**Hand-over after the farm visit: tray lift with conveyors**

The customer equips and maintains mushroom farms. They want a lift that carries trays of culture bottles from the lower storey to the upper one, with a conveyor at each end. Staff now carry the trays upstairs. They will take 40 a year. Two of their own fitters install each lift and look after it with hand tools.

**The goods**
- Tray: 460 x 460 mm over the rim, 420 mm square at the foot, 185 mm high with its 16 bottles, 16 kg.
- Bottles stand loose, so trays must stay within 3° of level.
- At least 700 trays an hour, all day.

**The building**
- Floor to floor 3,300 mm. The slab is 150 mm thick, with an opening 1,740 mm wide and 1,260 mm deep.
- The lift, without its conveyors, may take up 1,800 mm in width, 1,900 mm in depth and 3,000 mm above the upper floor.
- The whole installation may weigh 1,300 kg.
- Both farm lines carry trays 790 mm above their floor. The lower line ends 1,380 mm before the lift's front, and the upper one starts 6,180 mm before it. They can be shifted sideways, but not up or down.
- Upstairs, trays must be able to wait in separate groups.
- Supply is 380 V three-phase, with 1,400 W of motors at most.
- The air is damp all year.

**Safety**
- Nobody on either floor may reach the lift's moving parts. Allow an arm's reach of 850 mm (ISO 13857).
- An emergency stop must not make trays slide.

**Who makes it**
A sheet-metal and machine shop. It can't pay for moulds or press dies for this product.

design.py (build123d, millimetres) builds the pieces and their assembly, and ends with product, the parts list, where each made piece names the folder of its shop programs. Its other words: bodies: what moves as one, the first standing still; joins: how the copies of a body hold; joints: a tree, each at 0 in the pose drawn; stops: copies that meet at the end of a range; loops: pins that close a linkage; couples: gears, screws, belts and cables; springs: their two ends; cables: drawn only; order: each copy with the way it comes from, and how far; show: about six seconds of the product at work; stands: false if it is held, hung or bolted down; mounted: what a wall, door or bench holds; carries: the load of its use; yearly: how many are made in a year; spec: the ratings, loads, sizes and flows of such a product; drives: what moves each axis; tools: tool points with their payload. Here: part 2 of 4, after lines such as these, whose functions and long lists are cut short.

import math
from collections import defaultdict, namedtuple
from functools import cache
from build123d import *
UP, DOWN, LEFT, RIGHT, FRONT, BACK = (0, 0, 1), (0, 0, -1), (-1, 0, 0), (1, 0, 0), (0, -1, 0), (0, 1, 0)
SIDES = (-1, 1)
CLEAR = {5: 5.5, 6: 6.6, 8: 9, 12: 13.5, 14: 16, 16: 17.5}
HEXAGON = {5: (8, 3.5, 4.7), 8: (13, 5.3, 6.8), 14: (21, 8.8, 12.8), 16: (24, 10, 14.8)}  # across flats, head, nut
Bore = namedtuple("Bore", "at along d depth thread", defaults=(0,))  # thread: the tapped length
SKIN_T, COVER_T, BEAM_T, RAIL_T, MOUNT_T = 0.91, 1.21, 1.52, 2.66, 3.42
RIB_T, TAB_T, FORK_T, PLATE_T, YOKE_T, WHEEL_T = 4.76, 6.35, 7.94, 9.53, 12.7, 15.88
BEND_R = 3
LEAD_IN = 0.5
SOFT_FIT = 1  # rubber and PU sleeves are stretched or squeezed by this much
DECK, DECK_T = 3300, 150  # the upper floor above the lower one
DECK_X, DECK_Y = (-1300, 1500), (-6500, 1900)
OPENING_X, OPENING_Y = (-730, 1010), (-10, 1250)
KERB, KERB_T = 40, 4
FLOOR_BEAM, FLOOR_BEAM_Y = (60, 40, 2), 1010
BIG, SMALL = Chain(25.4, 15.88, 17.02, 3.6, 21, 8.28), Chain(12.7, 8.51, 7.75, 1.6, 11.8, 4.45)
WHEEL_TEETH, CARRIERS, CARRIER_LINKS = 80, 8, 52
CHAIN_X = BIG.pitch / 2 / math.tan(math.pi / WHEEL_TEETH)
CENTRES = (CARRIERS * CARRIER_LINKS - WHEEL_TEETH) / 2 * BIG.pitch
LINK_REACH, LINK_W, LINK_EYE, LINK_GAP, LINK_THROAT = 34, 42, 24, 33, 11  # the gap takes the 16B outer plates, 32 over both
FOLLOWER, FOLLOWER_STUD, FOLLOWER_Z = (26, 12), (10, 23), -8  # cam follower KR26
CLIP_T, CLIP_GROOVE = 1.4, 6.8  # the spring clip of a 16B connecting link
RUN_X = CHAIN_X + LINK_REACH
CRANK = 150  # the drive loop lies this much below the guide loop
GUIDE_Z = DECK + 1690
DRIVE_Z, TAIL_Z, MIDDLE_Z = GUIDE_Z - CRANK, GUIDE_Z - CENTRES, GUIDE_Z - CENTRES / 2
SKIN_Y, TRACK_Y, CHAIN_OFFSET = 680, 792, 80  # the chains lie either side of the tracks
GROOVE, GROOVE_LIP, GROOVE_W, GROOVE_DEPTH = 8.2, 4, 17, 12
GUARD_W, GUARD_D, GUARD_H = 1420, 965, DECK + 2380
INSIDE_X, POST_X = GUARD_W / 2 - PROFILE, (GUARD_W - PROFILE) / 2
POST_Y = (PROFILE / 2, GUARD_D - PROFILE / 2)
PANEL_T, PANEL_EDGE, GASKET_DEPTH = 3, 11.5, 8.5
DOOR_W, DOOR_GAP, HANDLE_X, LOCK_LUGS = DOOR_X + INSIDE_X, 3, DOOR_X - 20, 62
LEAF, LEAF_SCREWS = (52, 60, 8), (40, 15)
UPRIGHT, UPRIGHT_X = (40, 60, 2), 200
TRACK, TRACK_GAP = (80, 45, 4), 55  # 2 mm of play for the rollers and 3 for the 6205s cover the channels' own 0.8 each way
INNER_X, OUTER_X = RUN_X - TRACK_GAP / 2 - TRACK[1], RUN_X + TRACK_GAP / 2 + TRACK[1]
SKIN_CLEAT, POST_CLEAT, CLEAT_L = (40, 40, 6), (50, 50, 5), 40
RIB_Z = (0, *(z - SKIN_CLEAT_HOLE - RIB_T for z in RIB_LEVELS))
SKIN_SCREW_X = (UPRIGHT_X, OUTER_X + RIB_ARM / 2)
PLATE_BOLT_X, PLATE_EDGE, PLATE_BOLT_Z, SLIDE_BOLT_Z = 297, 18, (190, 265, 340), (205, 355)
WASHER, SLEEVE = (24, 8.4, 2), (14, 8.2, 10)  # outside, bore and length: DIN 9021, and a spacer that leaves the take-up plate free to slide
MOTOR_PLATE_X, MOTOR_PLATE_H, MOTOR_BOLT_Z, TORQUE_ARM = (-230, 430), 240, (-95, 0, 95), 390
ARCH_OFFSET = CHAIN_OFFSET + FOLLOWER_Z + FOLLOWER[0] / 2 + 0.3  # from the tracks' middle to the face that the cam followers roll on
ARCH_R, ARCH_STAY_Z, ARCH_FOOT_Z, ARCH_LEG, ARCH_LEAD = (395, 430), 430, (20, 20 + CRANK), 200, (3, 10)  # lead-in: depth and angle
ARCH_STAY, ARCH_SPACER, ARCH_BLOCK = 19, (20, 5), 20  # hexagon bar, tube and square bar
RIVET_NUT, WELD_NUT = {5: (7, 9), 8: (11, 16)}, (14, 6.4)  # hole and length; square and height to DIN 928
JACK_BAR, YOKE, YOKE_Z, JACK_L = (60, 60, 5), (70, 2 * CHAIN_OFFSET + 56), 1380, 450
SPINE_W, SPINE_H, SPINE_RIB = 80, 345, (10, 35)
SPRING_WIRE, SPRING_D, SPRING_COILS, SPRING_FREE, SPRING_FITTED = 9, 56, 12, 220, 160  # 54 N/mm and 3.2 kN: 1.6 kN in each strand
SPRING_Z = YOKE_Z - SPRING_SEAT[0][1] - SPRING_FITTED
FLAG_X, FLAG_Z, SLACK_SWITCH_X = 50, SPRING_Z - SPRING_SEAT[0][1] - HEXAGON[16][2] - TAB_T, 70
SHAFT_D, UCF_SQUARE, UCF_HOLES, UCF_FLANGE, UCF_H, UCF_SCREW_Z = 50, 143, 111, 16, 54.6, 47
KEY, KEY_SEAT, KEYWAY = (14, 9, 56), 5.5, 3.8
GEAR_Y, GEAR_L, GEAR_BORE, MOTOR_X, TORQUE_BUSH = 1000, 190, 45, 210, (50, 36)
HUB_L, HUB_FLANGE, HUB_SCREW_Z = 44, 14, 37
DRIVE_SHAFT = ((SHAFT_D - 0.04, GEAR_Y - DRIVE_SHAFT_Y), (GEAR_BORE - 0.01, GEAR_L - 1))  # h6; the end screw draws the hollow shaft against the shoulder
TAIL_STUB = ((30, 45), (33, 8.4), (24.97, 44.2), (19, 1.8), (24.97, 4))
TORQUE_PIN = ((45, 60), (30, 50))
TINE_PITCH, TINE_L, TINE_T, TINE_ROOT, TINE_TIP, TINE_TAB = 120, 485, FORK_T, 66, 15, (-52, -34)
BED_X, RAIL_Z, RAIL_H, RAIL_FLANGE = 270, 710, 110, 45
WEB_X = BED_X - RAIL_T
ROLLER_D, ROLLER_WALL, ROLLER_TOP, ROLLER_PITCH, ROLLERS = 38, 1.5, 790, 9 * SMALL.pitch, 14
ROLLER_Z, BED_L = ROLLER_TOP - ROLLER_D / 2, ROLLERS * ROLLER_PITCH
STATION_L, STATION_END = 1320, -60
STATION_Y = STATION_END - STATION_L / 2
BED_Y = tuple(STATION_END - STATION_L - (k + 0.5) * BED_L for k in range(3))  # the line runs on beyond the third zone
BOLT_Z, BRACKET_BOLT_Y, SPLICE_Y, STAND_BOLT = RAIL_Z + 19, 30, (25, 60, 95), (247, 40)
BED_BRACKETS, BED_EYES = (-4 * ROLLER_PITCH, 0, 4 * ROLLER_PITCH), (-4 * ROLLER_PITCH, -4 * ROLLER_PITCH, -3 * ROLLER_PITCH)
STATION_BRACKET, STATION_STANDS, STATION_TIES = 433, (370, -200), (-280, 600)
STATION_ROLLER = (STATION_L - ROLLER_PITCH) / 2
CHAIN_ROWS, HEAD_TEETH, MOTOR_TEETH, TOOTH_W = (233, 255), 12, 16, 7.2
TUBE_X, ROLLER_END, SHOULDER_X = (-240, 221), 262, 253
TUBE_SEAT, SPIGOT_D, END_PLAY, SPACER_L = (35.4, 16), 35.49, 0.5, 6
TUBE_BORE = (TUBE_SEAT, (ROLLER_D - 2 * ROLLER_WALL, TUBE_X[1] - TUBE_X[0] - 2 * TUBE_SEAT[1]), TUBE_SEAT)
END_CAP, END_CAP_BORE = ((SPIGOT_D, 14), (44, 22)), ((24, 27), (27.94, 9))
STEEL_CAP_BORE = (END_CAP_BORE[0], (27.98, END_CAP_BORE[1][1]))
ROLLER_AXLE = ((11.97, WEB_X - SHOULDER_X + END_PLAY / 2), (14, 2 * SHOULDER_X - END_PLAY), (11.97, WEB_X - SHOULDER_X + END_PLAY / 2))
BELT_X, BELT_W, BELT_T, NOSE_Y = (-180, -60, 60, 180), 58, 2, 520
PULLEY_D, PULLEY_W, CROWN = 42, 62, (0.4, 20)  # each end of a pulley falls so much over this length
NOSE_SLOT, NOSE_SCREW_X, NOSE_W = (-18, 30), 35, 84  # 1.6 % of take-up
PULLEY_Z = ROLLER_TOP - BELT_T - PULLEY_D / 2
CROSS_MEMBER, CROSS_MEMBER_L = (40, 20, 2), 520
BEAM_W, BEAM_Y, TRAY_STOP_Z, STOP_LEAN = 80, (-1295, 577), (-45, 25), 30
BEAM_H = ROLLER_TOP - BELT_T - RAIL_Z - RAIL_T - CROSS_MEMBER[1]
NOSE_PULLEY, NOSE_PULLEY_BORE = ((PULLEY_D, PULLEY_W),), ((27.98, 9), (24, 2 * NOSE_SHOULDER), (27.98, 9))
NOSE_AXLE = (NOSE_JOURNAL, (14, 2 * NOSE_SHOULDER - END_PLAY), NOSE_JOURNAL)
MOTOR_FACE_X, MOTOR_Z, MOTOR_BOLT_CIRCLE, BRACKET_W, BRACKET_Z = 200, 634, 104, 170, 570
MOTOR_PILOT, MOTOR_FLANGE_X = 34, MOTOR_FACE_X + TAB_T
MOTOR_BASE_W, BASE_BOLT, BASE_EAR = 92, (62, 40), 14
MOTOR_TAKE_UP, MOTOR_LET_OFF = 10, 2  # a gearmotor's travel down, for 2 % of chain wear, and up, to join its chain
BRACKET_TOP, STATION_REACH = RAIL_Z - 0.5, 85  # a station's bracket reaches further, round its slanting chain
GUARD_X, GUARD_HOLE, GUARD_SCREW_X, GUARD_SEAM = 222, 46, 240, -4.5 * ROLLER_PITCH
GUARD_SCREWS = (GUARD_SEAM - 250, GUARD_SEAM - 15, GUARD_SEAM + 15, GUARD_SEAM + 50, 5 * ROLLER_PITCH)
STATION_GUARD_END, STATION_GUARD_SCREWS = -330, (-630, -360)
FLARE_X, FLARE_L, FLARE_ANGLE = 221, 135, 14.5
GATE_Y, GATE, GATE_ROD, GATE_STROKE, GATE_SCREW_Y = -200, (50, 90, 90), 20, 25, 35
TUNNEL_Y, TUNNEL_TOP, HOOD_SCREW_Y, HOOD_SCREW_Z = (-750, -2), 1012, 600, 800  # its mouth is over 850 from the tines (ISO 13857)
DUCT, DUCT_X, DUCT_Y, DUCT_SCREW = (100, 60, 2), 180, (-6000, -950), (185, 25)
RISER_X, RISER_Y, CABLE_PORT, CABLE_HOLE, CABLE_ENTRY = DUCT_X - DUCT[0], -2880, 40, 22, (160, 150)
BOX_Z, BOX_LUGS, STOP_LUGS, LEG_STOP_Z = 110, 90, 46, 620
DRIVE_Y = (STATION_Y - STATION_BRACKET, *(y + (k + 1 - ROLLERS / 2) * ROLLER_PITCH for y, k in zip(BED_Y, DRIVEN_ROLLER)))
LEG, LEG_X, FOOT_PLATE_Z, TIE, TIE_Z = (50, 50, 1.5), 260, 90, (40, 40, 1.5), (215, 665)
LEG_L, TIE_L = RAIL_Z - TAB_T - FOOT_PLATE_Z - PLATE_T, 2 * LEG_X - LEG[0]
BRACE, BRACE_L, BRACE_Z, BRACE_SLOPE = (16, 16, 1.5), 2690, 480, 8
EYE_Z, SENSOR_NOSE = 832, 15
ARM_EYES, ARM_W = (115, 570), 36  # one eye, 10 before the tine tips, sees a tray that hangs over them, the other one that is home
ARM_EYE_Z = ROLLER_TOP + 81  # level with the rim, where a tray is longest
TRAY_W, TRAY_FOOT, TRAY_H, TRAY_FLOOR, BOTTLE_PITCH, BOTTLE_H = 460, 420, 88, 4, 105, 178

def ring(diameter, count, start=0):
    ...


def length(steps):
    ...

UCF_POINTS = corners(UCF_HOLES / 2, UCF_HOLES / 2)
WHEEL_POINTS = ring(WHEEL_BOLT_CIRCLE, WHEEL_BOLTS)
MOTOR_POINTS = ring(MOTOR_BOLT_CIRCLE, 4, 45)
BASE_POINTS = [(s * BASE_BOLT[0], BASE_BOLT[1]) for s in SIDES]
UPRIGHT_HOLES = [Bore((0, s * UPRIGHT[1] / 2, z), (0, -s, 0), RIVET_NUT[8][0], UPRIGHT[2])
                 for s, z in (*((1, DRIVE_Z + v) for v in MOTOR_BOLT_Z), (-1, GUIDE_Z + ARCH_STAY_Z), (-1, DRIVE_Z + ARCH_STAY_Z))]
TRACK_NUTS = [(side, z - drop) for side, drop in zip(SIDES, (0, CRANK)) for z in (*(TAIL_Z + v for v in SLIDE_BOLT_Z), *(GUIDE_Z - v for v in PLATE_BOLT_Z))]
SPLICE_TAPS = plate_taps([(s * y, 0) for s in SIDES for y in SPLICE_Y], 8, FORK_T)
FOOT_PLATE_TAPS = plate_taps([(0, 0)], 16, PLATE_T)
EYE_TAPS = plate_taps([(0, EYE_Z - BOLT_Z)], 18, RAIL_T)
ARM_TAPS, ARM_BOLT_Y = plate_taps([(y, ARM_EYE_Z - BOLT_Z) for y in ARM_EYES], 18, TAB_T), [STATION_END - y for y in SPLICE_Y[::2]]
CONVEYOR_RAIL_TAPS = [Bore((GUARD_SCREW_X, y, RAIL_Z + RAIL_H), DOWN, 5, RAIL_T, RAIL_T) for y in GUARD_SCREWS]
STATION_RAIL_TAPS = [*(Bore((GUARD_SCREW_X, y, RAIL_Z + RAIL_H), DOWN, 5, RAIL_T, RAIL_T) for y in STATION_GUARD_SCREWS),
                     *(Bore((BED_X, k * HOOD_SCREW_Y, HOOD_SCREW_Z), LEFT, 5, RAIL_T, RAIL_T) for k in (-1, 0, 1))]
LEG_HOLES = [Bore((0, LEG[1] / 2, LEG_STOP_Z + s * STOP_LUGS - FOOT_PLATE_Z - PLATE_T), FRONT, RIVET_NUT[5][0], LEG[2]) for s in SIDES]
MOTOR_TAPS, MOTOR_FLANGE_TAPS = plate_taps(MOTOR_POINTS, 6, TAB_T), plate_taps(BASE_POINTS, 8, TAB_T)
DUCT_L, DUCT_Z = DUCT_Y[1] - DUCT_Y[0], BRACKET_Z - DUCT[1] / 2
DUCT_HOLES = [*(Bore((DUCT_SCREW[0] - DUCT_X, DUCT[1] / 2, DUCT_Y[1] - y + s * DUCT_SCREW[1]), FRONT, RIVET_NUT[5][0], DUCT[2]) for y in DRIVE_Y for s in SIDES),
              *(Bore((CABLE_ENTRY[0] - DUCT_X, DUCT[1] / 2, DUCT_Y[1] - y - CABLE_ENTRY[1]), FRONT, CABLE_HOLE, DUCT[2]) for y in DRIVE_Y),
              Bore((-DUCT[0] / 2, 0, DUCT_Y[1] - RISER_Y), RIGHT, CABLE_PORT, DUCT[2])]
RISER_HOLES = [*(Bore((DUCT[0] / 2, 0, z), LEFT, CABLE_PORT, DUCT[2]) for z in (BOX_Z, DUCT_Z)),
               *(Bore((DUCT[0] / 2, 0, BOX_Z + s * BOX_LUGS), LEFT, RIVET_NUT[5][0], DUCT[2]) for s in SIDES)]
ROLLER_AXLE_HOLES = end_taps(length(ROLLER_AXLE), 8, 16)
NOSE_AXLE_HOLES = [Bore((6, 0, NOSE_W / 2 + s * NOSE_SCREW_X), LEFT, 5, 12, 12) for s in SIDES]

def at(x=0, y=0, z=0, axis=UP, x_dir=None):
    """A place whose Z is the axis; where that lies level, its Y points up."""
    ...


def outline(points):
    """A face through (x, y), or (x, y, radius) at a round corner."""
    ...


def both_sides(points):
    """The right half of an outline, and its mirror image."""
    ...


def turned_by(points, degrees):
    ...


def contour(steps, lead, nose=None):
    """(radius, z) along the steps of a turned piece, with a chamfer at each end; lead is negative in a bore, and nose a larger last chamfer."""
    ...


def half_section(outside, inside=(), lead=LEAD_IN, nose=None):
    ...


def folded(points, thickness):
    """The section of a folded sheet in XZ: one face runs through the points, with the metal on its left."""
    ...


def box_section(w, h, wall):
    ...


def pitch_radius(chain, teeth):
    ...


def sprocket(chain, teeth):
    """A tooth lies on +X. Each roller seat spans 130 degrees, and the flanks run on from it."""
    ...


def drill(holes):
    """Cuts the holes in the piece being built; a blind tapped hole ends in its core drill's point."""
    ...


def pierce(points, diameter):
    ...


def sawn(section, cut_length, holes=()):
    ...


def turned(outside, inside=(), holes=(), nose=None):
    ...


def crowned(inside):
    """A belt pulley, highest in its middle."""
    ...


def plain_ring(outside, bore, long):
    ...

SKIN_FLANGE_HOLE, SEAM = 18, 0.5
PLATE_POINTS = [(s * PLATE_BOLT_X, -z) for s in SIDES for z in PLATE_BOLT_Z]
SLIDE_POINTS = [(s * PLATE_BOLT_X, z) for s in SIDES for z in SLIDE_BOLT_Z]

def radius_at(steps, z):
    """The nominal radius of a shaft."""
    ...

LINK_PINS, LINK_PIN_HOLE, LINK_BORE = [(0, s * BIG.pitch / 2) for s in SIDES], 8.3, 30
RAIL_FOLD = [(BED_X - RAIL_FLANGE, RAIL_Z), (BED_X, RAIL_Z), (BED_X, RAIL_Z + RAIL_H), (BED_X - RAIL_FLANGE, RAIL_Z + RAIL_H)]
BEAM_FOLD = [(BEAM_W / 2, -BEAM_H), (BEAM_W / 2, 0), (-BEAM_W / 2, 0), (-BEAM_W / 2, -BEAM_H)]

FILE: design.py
BRACKET_FOLD = [(DUCT_SCREW[0] - 12, BRACKET_Z), (BED_X + RAIL_T, BRACKET_Z), (BED_X + RAIL_T, BOLT_Z + 16)]
GUARD_FOLD = [(MOTOR_FACE_X + 2, RAIL_Z + 1), (GUARD_X, RAIL_Z + 1), (GUARD_X, RAIL_Z + RAIL_H), (BED_X - 6, RAIL_Z + RAIL_H)]
HOOD_FOLD = both_sides([(BED_X + BEAM_T, RAIL_Z), (BED_X + BEAM_T, TUNNEL_TOP)])
HOOD_SCREWS = (STATION_Y, STATION_Y + HOOD_SCREW_Y)
STOP_FOLD = [(TRAY_STOP_Z[1] * math.tan(math.radians(STOP_LEAN)), TRAY_STOP_Z[1]), (0, 0), (0, TRAY_STOP_Z[0])]


def side_rail(span, axles, brackets, notches, stand_holes, taps):
    """A channel whose top flange guides the trays and covers the chains. Turned round, it serves on the left."""
    with BuildPart() as rail:
        extrude(folded(RAIL_FOLD, RAIL_T), span / 2, both=True)  # rails butt, so that a splice only takes the pull
        with BuildSketch(Plane.YZ.offset(WEB_X)):
            with Locations(*axles, *[(y + s * BRACKET_BOLT_Y, BOLT_Z) for y in brackets for s in SIDES], *[(s * (span / 2 - y), BOLT_Z) for y in SPLICE_Y for s in SIDES]):
                Circle(CLEAR[8] / 2)
        extrude(amount=RAIL_T, mode=Mode.SUBTRACT)
        with BuildSketch(Plane.XY.offset(RAIL_Z)):
            with Locations(*[(STAND_BOLT[0], s * y) for y in stand_holes for s in SIDES]):
                Circle(5)
            with Locations(*[(BED_X - RAIL_FLANGE, y) for y in notches]):
                RectangleRounded(40, BRACKET_W, 5)  # the motor's chain comes up here
        extrude(amount=RAIL_T, mode=Mode.SUBTRACT)
        drill(taps)
    return rail.part


def roller_y(k):
    return (k - (ROLLERS - 1) / 2) * ROLLER_PITCH


def bed_rail(zone):
    """Its one notch lies over that zone's motor bracket, which shuts it."""
    return side_rail(BED_L, [(roller_y(k), ROLLER_Z) for k in range(ROLLERS)], (*BED_BRACKETS, -BED_EYES[-1]), [DRIVE_Y[zone + 1] - BED_Y[zone]],
                     [BED_L / 2 - k * STAND_BOLT[1] for k in (1, 3)], CONVEYOR_RAIL_TAPS)


def make_conveyor_rail():
    return bed_rail(0)


def make_end_zone_rail():
    return bed_rail(2)


def make_station_rail():
    return side_rail(STATION_L, [(s * STATION_ROLLER, PULLEY_Z) for s in SIDES], [s * STATION_BRACKET for s in SIDES],
                     [s * (STATION_ROLLER + STATION_BRACKET) / 2 for s in SIDES], [abs(y) + s * STAND_BOLT[1] for y in STATION_STANDS for s in SIDES], STATION_RAIL_TAPS)


def chain_guard(start, end, axles, screws=GUARD_SCREWS):
    """It shuts the chains into the right rail. The rollers pass through it, and it slides aside on them for oiling."""
    with BuildPart() as cover:
        extrude(Pos(0, start + SEAM) * folded(GUARD_FOLD, SKIN_T), end - start - 2 * SEAM, dir=BACK)
        drill([Bore((GUARD_X, y, z), LEFT, GUARD_HOLE, SKIN_T) for y, z in axles if start - 1 < y < end + 1])
        drill([Bore((GUARD_SCREW_X, y, RAIL_Z + RAIL_H), UP, CLEAR[6], SKIN_T) for y in screws if start < y < end])
    return cover.part


def make_long_chain_guard():
    return chain_guard(GUARD_SEAM, BED_L / 2, [(roller_y(k), ROLLER_Z) for k in range(ROLLERS)])


def make_short_chain_guard():
    return chain_guard(-BED_L / 2, GUARD_SEAM, [(roller_y(k), ROLLER_Z) for k in range(ROLLERS)])


def make_station_chain_guard():
    return chain_guard(-STATION_L / 2, STATION_GUARD_END, [(-STATION_ROLLER, PULLEY_Z)], STATION_GUARD_SCREWS)


def make_flared_guide():  # it leads a tray in between the rails from 40 mm aside
    mouth, edge = FLARE_X + FLARE_L * math.tan(math.radians(FLARE_ANGLE)), BED_X - 5
    with BuildPart() as guide:
        extrude(outline([(FLARE_X + 6, -60, 3), (FLARE_X, -30, 30), (FLARE_X, 0, 30), (mouth, FLARE_L, 3), (edge, FLARE_L, 3), (edge, -60, 3)]), RAIL_T, dir=UP)
    return guide.part


def make_splice_plate():
    with BuildPart() as plate:
        with BuildSketch():
            RectangleRounded(2 * SPLICE_Y[-1] + 30, 20, 3)
        extrude(amount=FORK_T)
        drill(SPLICE_TAPS)
    return plate.part


def make_roller_tube():
    with BuildPart() as tube:
        revolve(Plane.XZ * outline([*contour([(ROLLER_D, length(TUBE_BORE))], 0), *contour(TUBE_BORE, -LEAD_IN)[::-1]]), Axis.Z)
    return tube.part


def make_roller_cap():
    return turned(END_CAP, END_CAP_BORE)


def make_steel_roller_cap():  # a station's roller bears the pull of four belts, so both its ends are steel
    return turned(END_CAP, STEEL_CAP_BORE)


def make_roller_axle():
    return turned(ROLLER_AXLE, holes=ROLLER_AXLE_HOLES)


def make_belt_beam():
    """The belt slides on its back; its sides run on as cheeks, with slots that the nose axle drops into and slides along."""
    with BuildPart() as beam:
        extrude(Pos(0, BEAM_Y[0]) * folded(BEAM_FOLD, BEAM_T), BEAM_Y[1] - BEAM_Y[0], dir=BACK)
        with BuildSketch(Plane.YZ):
            with Locations((NOSE_Y + NOSE_SLOT[0] - PULLEY_D / 2 - 2, 0)):
                Rectangle(2 * BEAM_W, 12, align=(Align.MIN, Align.CENTER))
            with Locations((NOSE_Y + sum(NOSE_SLOT) / 2, -PULLEY_D / 2)):
                SlotCenterToCenter(NOSE_SLOT[1] - NOSE_SLOT[0], 12.3)
            with Locations((NOSE_Y + NOSE_SLOT[0], -PULLEY_D / 2)):
                Rectangle(12.3, PULLEY_D / 2, align=(Align.CENTER, Align.MIN))
        extrude(amount=BEAM_W, both=True, mode=Mode.SUBTRACT)
    return beam.part


def make_tray_stop():  # it leans back, to lead down a tray that a fork sets on it, and holds the belt's two tension screws
    with BuildPart() as stop:
        extrude(folded(STOP_FOLD, RAIL_T), NOSE_W / 2, both=True)
        drill([Bore((0, s * NOSE_SCREW_X, PULLEY_Z - ROLLER_TOP), RIGHT, CLEAR[5], RAIL_T) for s in SIDES])
    return stop.part


def make_gate_plate():
    with BuildPart() as plate:
        with BuildSketch():
            RectangleRounded(TINE_PITCH + BEAM_W + 10, GATE[1] + 10, 5)
            pierce([(0, 0)], GATE_ROD + 2)
            pierce([(0, s * GATE_SCREW_Y) for s in SIDES], CLEAR[6])
        extrude(amount=MOUNT_T)
    return plate.part


def make_tunnel_hood():
    eye_y = STATION_Y + STATION_BRACKET
    with BuildPart() as hood:
        extrude(Pos(0, TUNNEL_Y[0]) * folded(HOOD_FOLD, BEAM_T), TUNNEL_Y[1] - TUNNEL_Y[0], dir=BACK)
        notch = [(eye_y - 50, RAIL_Z), (eye_y - 50, BOLT_Z + 27, 5), (eye_y - 20, BOLT_Z + 27, 5), (eye_y - 20, EYE_Z + 20, 10), (eye_y + 20, EYE_Z + 20, 10),
                 (eye_y + 20, BOLT_Z + 27, 5), (0, BOLT_Z + 27), (0, RAIL_Z)]  # round the sensors' bracket and arm
        extrude(Plane.YZ * outline(notch), 2 * BED_X, dir=LEFT, mode=Mode.SUBTRACT)
        drill([Bore((-2 * BED_X, y, HOOD_SCREW_Z), RIGHT, CLEAR[6], 4 * BED_X) for y in HOOD_SCREWS])
    return hood.part


def make_tunnel_floor():
    with BuildPart() as floor:
        with BuildSketch():
            add(outline(both_sides([(BED_X - 6, TUNNEL_Y[0], 5), (BED_X - 6, POST_Y[0] + 10, 5)])))
            with Locations(*[(s * LEG_X, STATION_Y + STATION_STANDS[0]) for s in SIDES]):
                RectangleRounded(66, 2 * STAND_BOLT[1] + 36, 5, mode=Mode.SUBTRACT)
            with Locations((0, GATE_Y)):
                RectangleRounded(GATE[0] + 6, GATE[1] + 6, 5, mode=Mode.SUBTRACT)
        extrude(amount=SKIN_T)
    return floor.part


def make_cross_member():
    return sawn(box_section(*CROSS_MEMBER), CROSS_MEMBER_L)


def make_nose_pulley():
    return crowned(NOSE_PULLEY_BORE)


def make_nose_axle():
    return turned(NOSE_AXLE, holes=NOSE_AXLE_HOLES)


def motor_bracket(reach):
    """With the gearmotor's flange and two ends it makes a case round the chain; the duct hangs under it."""
    with BuildPart() as bracket:
        extrude(Pos(0, BRACKET_W / 2) * folded(BRACKET_FOLD, RAIL_T), BRACKET_W + reach, dir=FRONT)
        if reach:
            with Locations((BED_X, -BRACKET_W / 2 + 30, BOLT_Z - 10)):
                Box(20, BRACKET_W, 40, align=(Align.CENTER, Align.MAX, Align.MIN), mode=Mode.SUBTRACT)  # clear of the splice's screws
        drill([*(Bore((BED_X, s * BRACKET_BOLT_Y, BOLT_Z), RIGHT, CLEAR[8], RAIL_T) for s in SIDES),
               *(Bore((DUCT_SCREW[0], s * DUCT_SCREW[1], BRACKET_Z), UP, CLEAR[6], RAIL_T) for s in SIDES)])
    return bracket.part


def make_motor_bracket():
    return motor_bracket(0)


def make_station_bracket():
    return motor_bracket(STATION_REACH)


def motor_flange(reach):
    with BuildPart() as flange:
        with BuildSketch():
            with Locations((BRACKET_W / 2, BRACKET_TOP - MOTOR_Z)):
                Rectangle(BRACKET_W + reach, BRACKET_TOP - BRACKET_Z - RAIL_T, align=(Align.MAX, Align.MAX))
            pierce([(0, 0)], 76)  # the sprocket passes through
        extrude(amount=TAB_T)
        drill(MOTOR_FLANGE_TAPS)
    return flange.part


def make_motor_flange():
    return motor_flange(0)


def make_station_flange():
    return motor_flange(STATION_REACH)


def make_motor_base():  # it carries a gearmotor, and slides down the flange on two screws to take up the chain
    half, edge = MOTOR_BASE_W / 2, BASE_BOLT[0] + BASE_EAR
    low, top = BASE_BOLT[1] - MOTOR_LET_OFF - BASE_EAR, BASE_BOLT[1] + MOTOR_TAKE_UP + BASE_EAR
    with BuildPart() as base:
        with BuildSketch():
            add(outline(both_sides([(half, -half, 5), (half, low, 5), (edge, low, 5), (edge, top, 5)])))
            pierce([(0, 0)], MOTOR_PILOT + 0.5)
            with Locations(*[(x, z + (MOTOR_TAKE_UP - MOTOR_LET_OFF) / 2) for x, z in BASE_POINTS]):
                SlotCenterToCenter(MOTOR_TAKE_UP + MOTOR_LET_OFF, CLEAR[8], rotation=90, mode=Mode.SUBTRACT)
        extrude(amount=TAB_T)
        drill(MOTOR_TAPS)
    return base.part


def make_bracket_end():
    inner, foot = MOTOR_FLANGE_X + TAB_T, BRACKET_Z + RAIL_T
    with BuildPart() as end:
        extrude(outline([(inner, foot), (BED_X, foot, BEND_R + 1), (BED_X, BRACKET_TOP), (inner, BRACKET_TOP)]), BEAM_T, dir=UP)
    return end.part


def make_sensor_arm():
    half, top = ARM_W / 2, ARM_EYE_Z - BOLT_Z + ARM_W / 2
    near, far = ([(y + half, half, 10), (y + half, top, 12), (y - half, top, 12), (y - half, half, 10)] for y in ARM_EYES)
    with BuildPart() as arm:
        with BuildSketch():
            add(outline([(ARM_BOLT_Y[-1] - half, half, 5), (ARM_BOLT_Y[-1] - half, -half, 5), (ARM_EYES[1] + half, -half, 12), *far[1:], *near]))
            pierce([(y, 0) for y in ARM_BOLT_Y], CLEAR[8])
        extrude(amount=TAB_T)
        drill(ARM_TAPS)
    return arm.part


def make_sensor_bracket():
    with BuildPart() as bracket:
        with BuildSketch():
            add(outline(both_sides([(45, -14, 5), (45, 14, 5), (17, 24, 5), (17, EYE_Z - BOLT_Z + 17, 12)])))
            pierce([(s * BRACKET_BOLT_Y, 0) for s in SIDES], CLEAR[8])
        extrude(amount=RAIL_T)
        drill(EYE_TAPS)
    return bracket.part


def make_leg():
    return sawn(box_section(*LEG), LEG_L, LEG_HOLES)


def make_leg_tie():
    return sawn(box_section(*TIE), TIE_L, TIE_VENT)


TIE_VENT = [Bore((0, -TIE[1] / 2, TIE_L / 2), BACK, 4, TIE[2])]


def make_brace():
    return sawn(box_section(*BRACE), BRACE_L)


def make_leg_top_plate():
    with BuildPart() as plate:
        with BuildSketch():
            RectangleRounded(60, 2 * STAND_BOLT[1] + 30, 5)
            pierce([(STAND_BOLT[0] - LEG_X, s * STAND_BOLT[1]) for s in SIDES], CLEAR[8])
        extrude(amount=TAB_T)
    return plate.part


def make_foot_plate():
    with BuildPart() as plate:
        with BuildSketch():
            RectangleRounded(LEG[0], LEG[1], 3)
        extrude(amount=PLATE_T)
        drill(FOOT_PLATE_TAPS)
    return plate.part


def make_cable_duct():
    return sawn(box_section(*DUCT), DUCT_L, DUCT_HOLES)


def make_cable_riser():
    return sawn(box_section(*DUCT), BRACKET_Z, RISER_HOLES)


# Bought parts

ON_BASE = (Align.CENTER, Align.CENTER, Align.MIN)
BUTTON = {5: (9.5, 2.75, 3), 6: (10.5, 3.3, 4), 8: (14, 4.4, 5)}  # head, height, key
CAP = {5: (8.5, 5, 4), 6: (10, 6, 5), 8: (13, 8, 6), 12: (18, 12, 10), 14: (21, 14, 12)}


def hexagon(across_flats, z, height, mode=Mode.ADD):
    extrude(Pos(0, 0, z) * outline(ring(across_flats / math.cos(math.pi / 6), 6)), height, dir=UP, mode=mode)


def spun(points):
    revolve(Plane.XZ * outline(points), Axis.Z)


def make_screw(standard, d, shank):
    with BuildPart() as screw:
        spun([(0, -shank), (d / 2, -shank), (d / 2, 0), (0, 0)])
        if standard == "ISO4017":
            hexagon(HEXAGON[d][0], 0, HEXAGON[d][1])
        elif standard == "ISO4026":
            hexagon(d / 2, -d / 2, d / 2, Mode.SUBTRACT)
        elif standard != "ROD":
            head, high, key = (BUTTON if standard == "ISO7380" else CAP)[d]
            crown = [(head / 2, high / 4), (0.7 * key, high)] if standard == "ISO7380" else [(head / 2, high)]
            spun([(0, 0), (head / 2, 0), *crown, (0, high)])
            hexagon(key, 0.4 * high, high, Mode.SUBTRACT)
    return screw.part


def make_nut(d):
    with BuildPart() as nut:
        hexagon(HEXAGON[d][0], 0, HEXAGON[d][2])
        Hole(d / 2)
    return nut.part


def make_slot_nut(d):
    """The profile's face lies at z = 0."""
    with BuildPart() as nut:
        extrude(Plane.XZ * outline(both_sides([(8, -GROOVE_LIP - 6), (8, -GROOVE_LIP), (4, -GROOVE_LIP), (4, -1)] if d < 8 else [(8.2, -GROOVE_LIP - 7), (8.2, -GROOVE_LIP)])), 11, both=True)
        Hole(d / 2)
    return nut.part


def make_e_clip(groove, outside, thickness):
    with BuildPart() as clip:
        with BuildSketch():
            Circle(outside / 2)
            Circle(groove / 2, mode=Mode.SUBTRACT)
            Rectangle(outside, groove - 1, align=(Align.MIN, Align.CENTER), mode=Mode.SUBTRACT)
        extrude(amount=thickness)
    return clip.part


def make_bearing(bore, outside, width):
    with BuildPart() as bearing:
        revolve(half_section([(outside, width)], [(bore, width)], 0), Axis.Z)
    return bearing.part


UCF_INSERT = ((62.5, 10), (76, 18), (62.5, UCF_H - 31))


def make_bearing_housing():
    with BuildPart() as housing:
        with BuildSketch():
            RectangleRounded(UCF_SQUARE, UCF_SQUARE, 16)
            pierce(UCF_POINTS, CLEAR[14])
        extrude(amount=UCF_FLANGE)
        Cone(61, 54, 40, align=ON_BASE)
        revolve(half_section([(66, 12.95), (76.06, 18.1), (66, 9)], lead=0), Axis.Z, mode=Mode.SUBTRACT)
    return housing.part


def make_bearing_insert():  # its seat is spherical and it has two set screws
    with BuildPart() as insert:
        revolve(Pos(0, 0, 3) * half_section(UCF_INSERT, [(SHAFT_D, UCF_H - 3)], 0), Axis.Z)
        drill([Bore((0, 32, UCF_SCREW_Z), FRONT, 8, 10)])
    return insert.part


def make_key():
    with BuildPart() as key:
        with BuildSketch():
            SlotOverall(KEY[2], KEY[0])
        extrude(amount=KEY[1])
    return key.part


def make_spring_pin():
    return turned([(8, 40)], [(5, 40)])


def side_plate(chain):
    end, high = chain.pitch / 2 + chain.height / 2, chain.height / 2
    return outline(both_sides([(end - 0.6 * high, -high), (end, -0.4 * high), (end, 0.4 * high), (end - 0.6 * high, high)]))


@cache
def chain_links(chain):
    """An outer link with its two pins, an inner one with its two rollers, and the outer plates that a carrier's pins go through."""
    with BuildPart() as inner:
        for z in (chain.inside / 2, -chain.inside / 2 - chain.plate):
            extrude(Pos(0, 0, z) * side_plate(chain), chain.plate, dir=UP)
        for s in SIDES:
            extrude(Pos(s * chain.pitch / 2, 0) * outline(ring(chain.roller, 8)), chain.inside / 2, both=True)
            extrude(Pos(s * chain.pitch / 2, 0) * outline(ring(1.17 * chain.pin, 6)), chain.inside, both=True, mode=Mode.SUBTRACT)
    with BuildPart() as outer:
        face = chain.inside / 2 + chain.plate + 0.1
        for z in (face, -face - chain.plate):
            extrude(Pos(0, 0, z) * side_plate(chain), chain.plate, dir=UP)
        for s in SIDES:
            extrude(Pos(s * chain.pitch / 2, 0) * outline(ring(chain.pin, 4)), face, both=True)
    with BuildPart() as plates:
        for z in (face, -face - chain.plate):
            extrude(Pos(0, 0, z) * side_plate(chain), chain.plate, dir=UP)
        for s in SIDES:
            extrude(Pos(s * chain.pitch / 2, 0) * outline(ring(1.17 * chain.pin, 6)), chain.inside, both=True, mode=Mode.SUBTRACT)
    return outer.part, inner.part, plates.part


def make_lift_chain():
    """Eight lengths round both wheels; the carriers' connecting links join them, with two loose outer plates each."""
    arch = [(x, y + CENTRES / 2) for x, y in ring(2 * pitch_radius(BIG, WHEEL_TEETH), WHEEL_TEETH, 180 / WHEEL_TEETH)[:WHEEL_TEETH // 2]]
    half = [*arch, *((-CHAIN_X, CENTRES / 2 - (k + 0.5) * BIG.pitch) for k in range(round(CENTRES / BIG.pitch)))]
    pins = [Vector(p) for p in (*half, *turned_by(half, 180))]
    return Compound([Plane((pins[k - 1] + pins[k]) / 2, pins[k] - pins[k - 1]).location * solid
                     for k in range(len(pins)) for solid in chain_links(BIG)[k % 2 if k % CARRIER_LINKS else 2].solids()])


def small_chain(wheels):
    """An 08B loop round wheels (x, y, teeth) that are given counter-clockwise."""
    circles = [(Vector(x, y), pitch_radius(SMALL, teeth), teeth) for x, y, teeth in wheels]
    leaves = [math.atan2((b - a).Y, (b - a).X) - math.acos((ra - rb) / (b - a).length) for (a, ra, _), (b, rb, _) in zip(circles, circles[1:] + circles[:1])]
    spans = [(leaves[k - 1], leaves[k - 1] + (leaves[k] - leaves[k - 1]) % math.tau) for k in range(len(circles))]

    def on(k, angle, out=0):
        return circles[k][0] + Vector(math.cos(angle), math.sin(angle)) * (circles[k][1] + out)

    def band(out):
        return Face(Wire([edge for k, (a, b) in enumerate(spans) for edge in
                          (Edge.make_line(on(k - 1, a, out), on(k, a, out)), Edge.make_three_point_arc(on(k, a, out), on(k, (a + b) / 2, out), on(k, b, out)))]))

    seated = [[on(k, angle) for n in range(-2 * teeth, 2 * teeth) if a - math.pi / teeth - 0.01 < (angle := (n + 0.5) * math.tau / teeth) < b + math.pi / teeth + 0.01]
              for k, ((a, b), (_, _, teeth)) in enumerate(zip(spans, circles))]
    rollers = [p for row in seated for p in row]
    for k, row in enumerate(seated):
        count = round((row[0] - seated[k - 1][-1]).length / SMALL.pitch)
        rollers += [seated[k - 1][-1] + (row[0] - seated[k - 1][-1]) * (n / count) for n in range(1, count)]
    with BuildPart() as chain:
        with BuildSketch(Plane.XY.offset(SMALL.inside / 2), Plane.XY.offset(-SMALL.inside / 2 - 2 * SMALL.plate)):
            add(band(SMALL.height / 2))
            add(band(-SMALL.height / 2), mode=Mode.SUBTRACT)
        extrude(amount=2 * SMALL.plate)
        with BuildSketch():
            with Locations(*rollers):
                RegularPolygon(SMALL.roller / 2, 8)
        extrude(amount=SMALL.inside / 2, both=True)
    return chain.part


def make_roller_chain():
    return small_chain([(0, 0, HEAD_TEETH), (ROLLER_PITCH, 0, HEAD_TEETH)])

def make_zone_chain():
    return small_chain([(0, 0, MOTOR_TEETH), *((-s * ROLLER_PITCH / 2, ROLLER_Z - MOTOR_Z, HEAD_TEETH) for s in SIDES)])


def make_station_chain():
    return small_chain([(0, 0, MOTOR_TEETH), (STATION_BRACKET - STATION_ROLLER, PULLEY_Z - MOTOR_Z, HEAD_TEETH)])


CLIP_Z = -LINK_W / 2 - 0.1 - CLIP_T


def make_pin_link():
    pin = ((BIG.pin, 3), (CLIP_GROOVE, CLIP_T + 0.1), (BIG.pin, LINK_W + 2))
    with BuildPart() as link:
        extrude(Pos(0, 0, LINK_W / 2) * Rot(0, 0, 90) * side_plate(BIG), 3, dir=UP)
        for x, y in LINK_PINS:
            revolve(Pos(x, y, CLIP_Z - 3.05) * half_section(pin), Axis((x, y, 0), UP))
    return link.part


def make_link_clip():
    with BuildPart() as clip:
        with BuildSketch():
            SlotCenterToCenter(BIG.pitch, 16, rotation=90)
            pierce(LINK_PINS, CLIP_GROOVE + 0.05)
            with Locations(LINK_PINS[1]):
                Rectangle(CLIP_GROOVE - 1, 2 * BIG.pitch, align=(Align.CENTER, Align.MAX), mode=Mode.SUBTRACT)
        extrude(amount=CLIP_T)
    return clip.part


def make_follower_stud():
    (d, long), wide = FOLLOWER_STUD, FOLLOWER[1]
    with BuildPart() as stud:
        revolve(Pos(0, 0, -long) * half_section([(d, long), (17, 0.6), (13, wide + 0.1), (17, 0.6)], lead=0), Axis.Z)
        hexagon(5, wide - 4, 6, Mode.SUBTRACT)
    return stud.part


def make_follower_ring():  # with its needles
    return plain_ring(FOLLOWER[0], 13.04, FOLLOWER[1])


def make_sprocket_head():
    """Twin 08B head for 38 mm tube; z runs along the roller, from its middle."""
    with BuildPart() as head:
        spun([(0, TUBE_X[1] - 15), (SPIGOT_D / 2, TUBE_X[1] - 15), (SPIGOT_D / 2, TUBE_X[1]), (19, TUBE_X[1]), (19, TUBE_X[1] + 3), (17, TUBE_X[1] + 3), (17, ROLLER_END), (0, ROLLER_END)])
        for row in CHAIN_ROWS:
            extrude(Pos(0, 0, row) * sprocket(SMALL, HEAD_TEETH), TOOTH_W / 2, both=True)
        drill([Bore((0, 0, ROLLER_END), DOWN, 24, 60), Bore((0, 0, ROLLER_END), DOWN, 27.98, ROLLER_END - SHOULDER_X)])
    return head.part


MOTOR_ROW, MOTOR_SCREW_Z = CHAIN_ROWS[0] - MOTOR_FACE_X, 18


def make_motor_sprocket():
    with BuildPart() as wheel:
        spun([(0, 10), (20, 10), (20, MOTOR_ROW), (0, MOTOR_ROW)])
        extrude(Pos(0, 0, MOTOR_ROW) * sprocket(SMALL, MOTOR_TEETH), TOOTH_W / 2, both=True)
        drill([Bore((0, 0, 0), UP, 15, 40), Bore((0, 20, MOTOR_SCREW_Z), FRONT, 8, 15)])
    return wheel.part


def make_conveyor_motor():
    """90 mm frame: gearhead, finned motor, fan cover with encoder, terminal box."""
    with BuildPart() as motor:
        with BuildSketch():
            RectangleRounded(90, 90, 6)
            pierce(MOTOR_POINTS, CLEAR[6])
        extrude(amount=-65)
        extrude(Pos(0, 0, -65) * outline([p for k in range(16) for p in turned_by([(41, -5), (45, -2), (45, 2), (41, 5)], 22.5 * k)]), 95, dir=DOWN)
        spun([(0, -160), (46, -160), (46, -200), (38, -210), (0, -210)])
        Cylinder(MOTOR_PILOT / 2, 4, align=ON_BASE)
        with Locations((55, 0, -110)):
            Box(40, 50, 60)
        revolve(Pos(0, 0, -30) * half_section([(22.1, 10.1), (15.06, 24)], lead=0), Axis.Z, mode=Mode.SUBTRACT)
    return motor.part


def make_conveyor_motor_shaft():
    with BuildPart() as shaft:
        revolve(Pos(0, 0, -29.95) * half_section([(22, 10), (14.98, 58)], lead=0), Axis.Z)
        with Locations((0, 11.5, 25)):
            Box(20, 10, 30, mode=Mode.SUBTRACT)  # the flat for the set screw
    return shaft.part


def make_lift_gearmotor():
    """Parallel-shaft case with its torque lug, and the frame 80 brake motor that points backward from it."""
    with BuildPart() as unit:
        extrude(outline([(-105, -105, 90), (MOTOR_X + 110, -105, 40), (MOTOR_X + 110, 105, 40), (-105, 105, 90)]), GEAR_L - 10, dir=DOWN)
        with BuildSketch(Plane.XY.offset(-35)):
            with Locations((TORQUE_ARM - 40, 0)):
                SlotCenterToCenter(80, 76)
            pierce([(TORQUE_ARM, 0)], TORQUE_BUSH[0])
        extrude(amount=-TORQUE_BUSH[1])
        motor = Pos(MOTOR_X, 0, 10 - GEAR_L)
        fins = [p for k in range(24) for p in turned_by([(72, -5), (84, -2), (84, 2), (72, 5)], 15 * k)]
        extrude(motor * outline(fins), 220, dir=DOWN)
        for points in ([(0, 0), (100, 0), (100, -24), (0, -24)], [(0, -220), (88, -220), (88, -420, 40), (0, -420)]):
            revolve(motor * (Plane.XZ * outline(points)), Axis((MOTOR_X, 0, 0), UP))
        with Locations((MOTOR_X + 105, 0, -GEAR_L - 90)):
            Box(70, 110, 110)
        revolve(Pos(0, 0, 10 - GEAR_L) * half_section([(70.1, 19.9), (90.1, GEAR_L - 49.8), (70.1, 19.9)], lead=0), Axis.Z, mode=Mode.SUBTRACT)
    return unit.part


def make_lift_hollow_shaft():
    with BuildPart() as shaft:
        revolve(Pos(0, 0, 5 - GEAR_L) * half_section([(70, 25), (90, GEAR_L - 50), (70, 25)], [(GEAR_BORE, GEAR_L)], 0), Axis.Z)
        Box(GEAR_BORE / 2 + KEYWAY, KEY[0], 3 * GEAR_L, align=(Align.MIN, Align.CENTER, Align.CENTER), mode=Mode.SUBTRACT)
    return shaft.part


def make_torque_bush():
    return plain_ring(TORQUE_BUSH[0] + SOFT_FIT, TORQUE_PIN[1][0] - SOFT_FIT, TORQUE_BUSH[1])


BELT_SPAN = (STATION_Y - STATION_ROLLER, NOSE_Y)


def make_belt():
    with BuildPart() as belt:
        with BuildSketch():
            SlotCenterToCenter(BELT_SPAN[1] - BELT_SPAN[0], PULLEY_D + 2 * BELT_T)
            SlotCenterToCenter(BELT_SPAN[1] - BELT_SPAN[0], PULLEY_D, mode=Mode.SUBTRACT)
        extrude(amount=BELT_W / 2, both=True)
    return belt.part


def make_tracking_sleeve():
    return crowned([(ROLLER_D - SOFT_FIT, PULLEY_W)])


GATE_Z, PLUNGER = ROLLER_TOP - BELT_T - BEAM_H - MOUNT_T, (30, 35)


def make_stopper():
    with BuildPart() as case:
        with BuildSketch():
            RectangleRounded(*GATE[:2], 5)
        extrude(amount=-GATE[2])
        bore = [(PLUNGER[0] + 0.1, PLUNGER[1] + GATE_STROKE), (GATE_ROD + 0.06, 20)]
        revolve(Pos(0, 0, -length(bore)) * half_section(bore, lead=0), Axis.Z, mode=Mode.SUBTRACT)
        drill([Bore((0, s * GATE_SCREW_Y, 0), DOWN, 6, 12) for s in SIDES])
    return case.part


def make_stopper_rod():
    """Raised, it stands 20 mm over the belts. It springs up into the 40 mm between the feet of two trays whose rims touch."""
    with BuildPart() as rod:
        revolve(Pos(0, 0, -20 - PLUNGER[1]) * half_section([PLUNGER, (GATE_ROD, ROLLER_TOP - GATE_Z + 40)], nose=2), Axis.Z)
    return rod.part


def hinge_leaf(side, knuckles):
    """The pin lies along Y, level with the leaves' faces; the screws are sunk, so that the leaves fold flat on each other."""
    wide, high, thick = LEAF
    with BuildPart() as leaf:
        with Locations((side * (wide + thick) / 2, 0)):
            Box(wide - thick, high, thick, align=ON_BASE)
        for y, long in knuckles:
            with Locations((side * thick / 2, y, 1)):
                Box(thick, long, thick - 1, align=ON_BASE)
            with Locations((0, y, thick)):
                Cylinder(thick - 0.5, long, rotation=(90, 0, 0))
        drill([Bore((side * LEAF_SCREWS[0], s * LEAF_SCREWS[1], thick), DOWN, d, depth) for s in SIDES for d, depth in ((CLEAR[5], thick), (11, thick - 3))])
    return leaf.part


def make_hinge_post_leaf():
    with BuildPart() as leaf:
        add(hinge_leaf(-1, [(s * 0.375 * LEAF[1], LEAF[1] / 4) for s in SIDES]))
        with Locations((0, 0, LEAF[2])):
            Cylinder(3, LEAF[1], rotation=(90, 0, 0))
    return leaf.part


def make_hinge_door_leaf():
    with BuildPart() as leaf:
        add(hinge_leaf(1, [(0, LEAF[1] / 2 - 0.2)]))
        drill([Bore((0, -LEAF[1] / 2, LEAF[2]), BACK, 6.1, LEAF[1])])
    return leaf.part


def make_levelling_foot():
    with BuildPart() as foot:
        spun([(0, 0), (40, 0), (40, 6), (14, 20), (8, 20), (8, 140), (0, 140)])
        hexagon(19, 20, 10)
        drill([Bore((0, s * 29, 0), UP, CLEAR[8], 20) for s in SIDES])  # for anchors
    return foot.part


def make_sensor():
    """M18 x 1 barrel with its lock nut and M12 plug; it looks along -z."""
    with BuildPart() as sensor:
        spun([(0, -SENSOR_NOSE), (9, -SENSOR_NOSE), (9, 45), (6, 45), (6, 60), (0, 60)])
        hexagon(24, 0, 4)
    return sensor.part


def make_glazing_strip(clear_width):
    with BuildPart() as strip:
        section = both_sides([(GROOVE / 2, -GROOVE_DEPTH), (GROOVE / 2, 0), (PANEL_T / 2, 0), (PANEL_T / 2, -GASKET_DEPTH)])
        extrude(Plane.XZ * outline(section), clear_width / 2 + PANEL_EDGE, both=True)
    return strip.part


def make_grommet():
    with BuildPart() as grommet:
        revolve(Pos(0, 0, -DUCT[2] - 2) * half_section([(CABLE_HOLE + 1.5, 2), (CABLE_HOLE, DUCT[2]), (CABLE_HOLE + 6, 2)], [(CABLE_HOLE - 4, DUCT[2] + 4)], 0), Axis.Z)
    return grommet.part


def make_cable_bush():
    with BuildPart() as bush:
        revolve(Pos(0, 0, -2 * DUCT[2]) * half_section([(CABLE_PORT + 0.06, 2 * DUCT[2]), (CABLE_PORT + 5, 2)], [(CABLE_PORT - 3, 2 * DUCT[2] + 2)], 0), Axis.Z)
    return bush.part


def make_rivet_nut(d):
    hole, long = RIVET_NUT[d]
    with BuildPart() as nut:
        revolve(Pos(0, 0, -long) * half_section([(hole + 0.04, long)], [(d, long)], 0), Axis.Z)
    return nut.part


def make_weld_nut():
    with BuildPart() as nut:
        Box(WELD_NUT[0], *WELD_NUT, align=ON_BASE)
        Hole(4)
    return nut.part


def make_roller_spacer():
    return plain_ring(16, 12.2, SPACER_L)


def make_wide_washer():
    return plain_ring(*WASHER)


def make_slide_sleeve():
    return plain_ring(*SLEEVE)


def lugged_box(w, h, d, lugs):
    with BuildPart() as box:
        with BuildSketch():
            SlotCenterToCenter(2 * lugs, 20, rotation=90)
            pierce([(0, s * lugs) for s in SIDES], CLEAR[5])
        extrude(amount=3)
        with BuildSketch():
            RectangleRounded(w, h, 6)
        extrude(amount=d)
    return box.part


def make_terminal_box():
    with BuildPart() as box:
        add(lugged_box(80, 160, 70, BOX_LUGS))
        Cylinder(CABLE_PORT / 2 + 1, 3, align=ON_BASE, mode=Mode.SUBTRACT)  # the entry in its back
    return box.part


def make_stop_button():
    with BuildPart() as button:
        add(lugged_box(40, 70, 36, STOP_LUGS))
        spun([(0, 36), (12, 36), (12, 48), (20, 48), (20, 60, 6), (0, 60)])
    return button.part


def make_door_lock():
    return lugged_box(50, 100, 40, LOCK_LUGS)


def make_door_handle():
    """It holds the lock's coded actuator, and its edge shuts on the door post."""
    with BuildPart() as handle:
        add(lugged_box(60, 100, 40, LOCK_LUGS))
        spun([(0, 40), (9, 40), (9, 60), (22, 66), (22, 80, 6), (0, 80)])
    return handle.part


LAMP_Z, LAMP_TIER = 125, 55


def make_lamp_pole():
    with BuildPart() as pole:
        spun([(0, -16), (4, -16), (4, 0), (30, 0), (30, 6), (10, 16), (10, LAMP_Z - 45), (26, LAMP_Z - 35), (26, LAMP_Z), (0, LAMP_Z)])
    return pole.part


def make_green_lamp():
    with BuildPart() as lens:
        Cylinder(27, LAMP_TIER, align=ON_BASE)
    return lens.part


def make_lamp_top():
    with BuildPart() as top:
        spun([(0, 0), (26, 0), (26, 2 * LAMP_TIER + 15, 6), (0, 2 * LAMP_TIER + 15)])
    return top.part


# Props: the farm's goods and the builder's floor

def make_tray():
    wall_top = TRAY_W - 14
    with BuildPart() as tray:
        for z, w, r in ((0, TRAY_FOOT, 36), (TRAY_H, wall_top, 47)):
            with BuildSketch(Plane.XY.offset(z)):
                RectangleRounded(w, w, r)
        loft()
        with BuildSketch(Plane.XY.offset(TRAY_H)):
            RectangleRounded(TRAY_W, TRAY_W, 54)
        extrude(amount=-14)
        for z, w, r in ((TRAY_FLOOR, TRAY_FOOT - 4, 34), (TRAY_H, wall_top - 5, 44.5)):
            with BuildSketch(Plane.XY.offset(z)):
                RectangleRounded(w, w, r)
        loft(mode=Mode.SUBTRACT)
        for plane in (Plane.XZ, Plane.YZ):
            with BuildSketch(plane):
                with Locations(*[(k * BOTTLE_PITCH, 36) for k in (-1, 0, 1)]):
                    add(outline(both_sides([(14, -22), (14, 14), (7, 22)])))
            extrude(amount=TRAY_W, both=True, mode=Mode.SUBTRACT)
    return tray.part


def make_bottle():
    with BuildPart() as bottle:
        spun([(0, 0), (44, 0), (51, 20), (52, 110), (50, 128), (45, 142), (40, 149), (40, BOTTLE_H), (0, BOTTLE_H)])
    return bottle.part


def make_bottle_cap():
    with BuildPart() as cap:
        spun([(0, 0), (40, 0), (40, -20), (48, -20), (48, -1), (45, 3), (0, 3)])
    return cap.part


def make_upper_floor():
    with BuildPart() as slab:
        with BuildSketch():
            for (x0, x1), (y0, y1), mode in ((DECK_X, DECK_Y, Mode.ADD), (OPENING_X, OPENING_Y, Mode.SUBTRACT)):
                add(outline([(x0, y0), (x1, y0), (x1, y1), (x0, y1)]), mode=mode)
        extrude(amount=-DECK_T)
    return slab.part


# Assembly: every copy's place, body, joins and way in, in the order of the work

places, bodies, order, joins, joints, couples, loops, drives, mounted = defaultdict(list), defaultdict(list), [], [], [], [], [], [], []
eyes, springs, stops = [], [], []
SCREWS = {"Button screw M5x10, nylon patch": ("ISO7380", 5, 10), "Button screw M6x10, thread lock": ("ISO7380", 6, 10), "Button screw M8x12": ("ISO7380", 8, 12),
          "Button screw M8x16, thread lock": ("ISO7380", 8, 16), "Button screw M8x20": ("ISO7380", 8, 20), "Bolt M5x80, nylon patch": ("ISO4017", 5, 80),
          "Cap screw M6x70": ("ISO4762", 6, 70), "Cap screw M8x25": ("ISO4762", 8, 25), "Cap screw M8x30": ("ISO4762", 8, 30), "Bolt M8x35": ("ISO4017", 8, 35),
          "Bolt M8x45": ("ISO4017", 8, 45), "Stud M8x30, thread lock": ("ROD", 8, 30), "Cap screw M12x25, thread lock": ("ISO4762", 12, 25), "Cap screw M14x40": ("ISO4762", 14, 40),
          "Bolt M16x35": ("ISO4017", 16, 35), "Set screw M8x12, thread lock": ("ISO4026", 8, 12),
          "Short jack screw": ("ROD", 16, JACK_L), "Long jack screw": ("ROD", 16, JACK_L + CRANK)}


def z_of(place, sign=1):
    return tuple(sign * round(v) for v in place.z_axis.direction)


def put(steps, piece, spots, way=None, travel=60, body="frame", **words):
    """Copies of a piece and the steps that bring them; without a way, each comes in along its own Z."""
    names, batches = [], defaultdict(list)
    for spot in spots if isinstance(spots, list) else [spots]:
        places[piece].append(spot)
        names.append(f"{piece}-{len(places[piece])}")
        batches[way or z_of(spot)].append(names[-1])
    bodies[body] += names
    steps += [{"put": batch, **(words or {"from": side, "travel": travel})} for side, batch in batches.items()]
    return names if isinstance(spots, list) else names[0]


def as_one(steps):
    """The last step's copy belongs to the same bought unit as the one before."""
    last = steps.pop()
    steps[-1]["put"] += last["put"]


def bring(steps, group, way=UP, travel=100, **words):
    """What was built aside goes in as a whole."""
    name = next(step["put"][0] for step in group if "put" in step).lstrip("@") + " group"
    steps += [{"group": name, "steps": group}, {"put": ["@" + name], **(words or {"from": way, "travel": travel})}]


def join(kind, first, *others):
    joins.extend([other, first, kind] for other in others)


def hinge(name, place, on="frame", moves=None, **words):
    joints.append({"name": name, "type": "hinge", "on": on, "moves": moves or name, "at": tuple(place.position), "axis": z_of(place), **words})


def chained(follows, drive, between, chain, ratio=1):
    couples.append({"follows": follows, "drive": drive, "between": between, "belt": chain, "ratio": ratio})


def floor_frame():
    slab = put(order, "Upper floor", at(z=DECK))
    mounted.append(slab)
    (x0, x1), (y0, y1), z = (OPENING_X[0] + KERB_T, OPENING_X[1] - KERB_T), (OPENING_Y[0] + KERB_T, OPENING_Y[1] - KERB_T), DECK + KERB_T
    long = put(order, "Long floor angle", [at(x0, y0, z, RIGHT, FRONT), at(x1, y1, z, LEFT, BACK)], UP)
    short = put(order, "Short floor angle", [at(x1, y0, z, BACK, RIGHT), at(x0, y1, z, FRONT, LEFT)], UP)
    beam = put(order, "Floor beam", at(x0, FLOOR_BEAM_Y, z - FLOOR_BEAM[1] / 2, RIGHT), UP)
    for angle in short:  # the frame is grouted into the opening
        join("weld", angle, *long, beam)
    return slab, long[0]


def mast():
    steps = []
    ribs = [put(steps, "Rib", at())]
    uprights = put(steps, "Upright", [at(s * UPRIGHT_X, GUARD_D - UPRIGHT[1] / 2) for s in SIDES], BACK, 80)
    ribs += put(steps, "Rib", [at(z=z) for z in RIB_Z[1:]], FRONT, 80)
    inner = put(steps, "Inner track", [at(s * INNER_X, TRACK_Y, TAIL_Z, UP, (0, -s, 0)) for s in SIDES], FRONT, 200)
    outer = put(steps, "Outer track", [at(s * OUTER_X, TRACK_Y, 0, UP, (0, s, 0)) for s in SIDES], FRONT, 200)
    for s, upright, track, outer_track in zip(SIDES, uprights, inner, outer):
        join("crimp", upright, *put(steps, "Rivet nut M8", [at(s * UPRIGHT_X, GUARD_D - UPRIGHT[1] / 2) * at(*h.at, (0, -h.along[1], 0)) for h in UPRIGHT_HOLES], travel=20))
        join("weld", track, *put(steps, "Weld nut", [at(s * PLATE_BOLT_X, TRACK_Y + v * (TRACK[0] / 2 - TRACK[2]), z, (0, -v, 0)) for v, z in TRACK_NUTS], travel=20))
        blocks = sorted({z - drop for z in (GUIDE_Z, DRIVE_Z) for drop in ARCH_FOOT_Z})
        join("weld", outer_track, *put(steps, "Arch block", [at(s * (OUTER_X + ARCH_BLOCK / 2), TRACK_Y - ARCH_OFFSET, z, BACK) for z in blocks], (s, 0, 0)))
    join("weld", put(steps, "Jack bar", at(-INNER_X, TRACK_Y, YOKE_Z + YOKE_T + JACK_BAR[1] / 2, RIGHT), FRONT, 200), *inner,
         put(steps, "Spring yoke", at(0, TRACK_Y, YOKE_Z), FRONT, 250),
         put(steps, "Slack switch bracket", at(SLACK_SWITCH_X - MOUNT_T, TRACK_Y, FLAG_Z + TAB_T / 2, RIGHT), FRONT, 250))
    for rib, z in zip(ribs, RIB_Z):
        join("weld", rib, *uprights, *outer, *put(steps, "Post cleat", [at(s * INSIDE_X, POST_Y[1] - s * CLEAT_L / 2, z + RIB_T, (0, s, 0)) for s in SIDES], BACK))
        if z:
            join("weld", rib, *inner, *put(steps, "Skin cleat", [at(s * x - CLEAT_L / 2, SKIN_Y + SKIN_T, z + RIB_T, RIGHT) for s in SIDES for x in SKIN_SCREW_X], FRONT))
    bring(order, steps, UP, GUIDE_Z)


def bearing_bolts(steps, place):
    put(steps, "Cap screw M14x40", [place * at(x, y, UCF_FLANGE) for x, y in UCF_POINTS], travel=45)
    put(steps, "Nut M14", [place * at(x, y, -PLATE_T, DOWN) for x, y in UCF_POINTS], travel=20)


def flange_bearing(steps, place, body, bolted=True):
    put(steps, "Bearing housing", place)
    put(steps, "Bearing insert", place, body=body)
    as_one(steps)
    if bolted:
        bearing_bolts(steps, place)
    return place * at(z=UCF_SCREW_Z)


def set_screws(stations, body):
    put(order, "Set screw M8x12, thread lock", [place * at(y=DRIVE_SHAFT[0][0] / 2 + 12, axis=BACK) for place in stations], travel=20, body=body)


def wheel_on(steps, hub, place, body):
    hub = put(steps, hub, place, body=body)
    wheel = put(steps, "Chain wheel", place * at(z=HUB_FLANGE), body=body)
    put(steps, "Cap screw M8x30", [place * at(x, y, HUB_FLANGE + WHEEL_T) for x, y in WHEEL_POINTS], travel=40, body=body)
    return hub, wheel


def keys(steps, shaft, sizes, stations, body):
    put(steps, "Key", [shaft * at(radius_at(sizes, z) - KEY_SEAT, 0, z, RIGHT, UP) for z in stations], travel=20, body=body)


def washer_bolts(screw, spots):
    put(order, "Wide washer M8", spots, travel=10)
    put(order, screw, [p * at(z=WASHER[2]) for p in spots], travel=SCREWS[screw][2] + 1)


HUB_PLACE = at(z=CHAIN_OFFSET - HUB_L / 2 - TRACK[0] / 2)


def track_face(side, z):
    """On the tracks' front (-1) or back (1), with Z pointing out."""
    return at(0, TRACK_Y + side * TRACK[0] / 2, z, (0, side, 0))


def take_up_spring(jack, foot):
    """The jack screw stands in the lug and slides in the yoke. Its nuts squeeze the spring to its fitted length, and are run up as the chain wears."""
    steps, (x, y, _), nut = [], foot.position, HEXAGON[16][2]
    put(order, "Nut M16", foot * at(z=WHEEL_T), FRONT, 250)
    for piece, z in (("Nut M16", FLAG_Z - nut), ("Slack flag", FLAG_Z), ("Nut M16", FLAG_Z + TAB_T), ("Spring seat", FLAG_Z + TAB_T + nut), ("Take-up spring", SPRING_Z)):
        name = put(steps, piece, at(x, y, z))
    springs.append({"copy": name, "from": ["frame", (x, y, SPRING_Z)], "to": ["frame", (x, y, SPRING_Z + SPRING_FITTED)]})
    put(steps, "Spring seat", at(x, y, YOKE_Z, DOWN), UP)
    bring(order, steps, FRONT, 250)
    put(order, jack, foot * at(z=SCREWS[jack][2]), travel=SCREWS[jack][2])


def tail_wheel(side, z, jack, body):
    plate, steps, rotor = track_face(side, z), [], []
    stub, foot = plate * at(z=PLATE_T - TAIL_STUB[0][1]), at(0, TRACK_Y + side * CHAIN_OFFSET, z + SPINE_H, UP, (-side, 0, 0))
    slide, axle = put(steps, "Take-up plate", plate), put(steps, "Tail stub", stub)
    rib = put(steps, "Take-up rib", plate * at(0, TAIL_STUB[0][0] / 2, -SPINE_RIB[1] / 2, BACK), z_of(plate, -1))
    join("weld", slide, axle, rib, lug := put(steps, "Jack lug", foot))
    join("weld", rib, lug)
    hub, wheel = wheel_on(rotor, "Tail hub", plate * HUB_PLACE, body)
    join("press", hub, *put(rotor, "Bearing 6205", [plate * HUB_PLACE * p for p in (at(z=15, axis=DOWN), at(z=HUB_L - 15))], body=body))
    bring(steps, rotor, z_of(plate), 70)
    join("snap", axle, put(steps, "E-clip 19", stub * at(z=length(TAIL_STUB[:3])), (side, 0, 0), 26))
    between_tracks = RUN_X - TRACK_GAP / 2 - PLATE_BOLT_X + PLATE_EDGE + 2
    bring(order, steps, path=[(0, side, 0), (0, 0, -200), (between_tracks, 0, 0), (0, -500, 0)] if side > 0 else [(0, -500, 0)])
    put(order, "Slide sleeve", [plate * at(x, y) for x, y in SLIDE_POINTS], travel=15)
    washer_bolts("Cap screw M8x25", [plate * at(x, y, SLEEVE[2]) for x, y in SLIDE_POINTS])
    take_up_spring(jack, foot)
    return wheel


def head_wheel(side, z, body):
    plate, steps, rotor = track_face(side, z), [], []
    put(steps, "Head plate", plate)
    collar = flange_bearing(steps, plate * at(axis=DOWN, x_dir=LEFT), body)
    bring(order, steps, UP, 800)
    washer_bolts("Cap screw M8x25", [plate * at(x, y, PLATE_T) for x, y in PLATE_POINTS])
    wheel = wheel_on(rotor, "Head hub", plate * HUB_PLACE, body)[1]
    bring(order, rotor, path=[(0, 10 * side, 0), (0, 0, 900)])
    return wheel, [collar, plate * HUB_PLACE * at(z=HUB_SCREW_Z)]
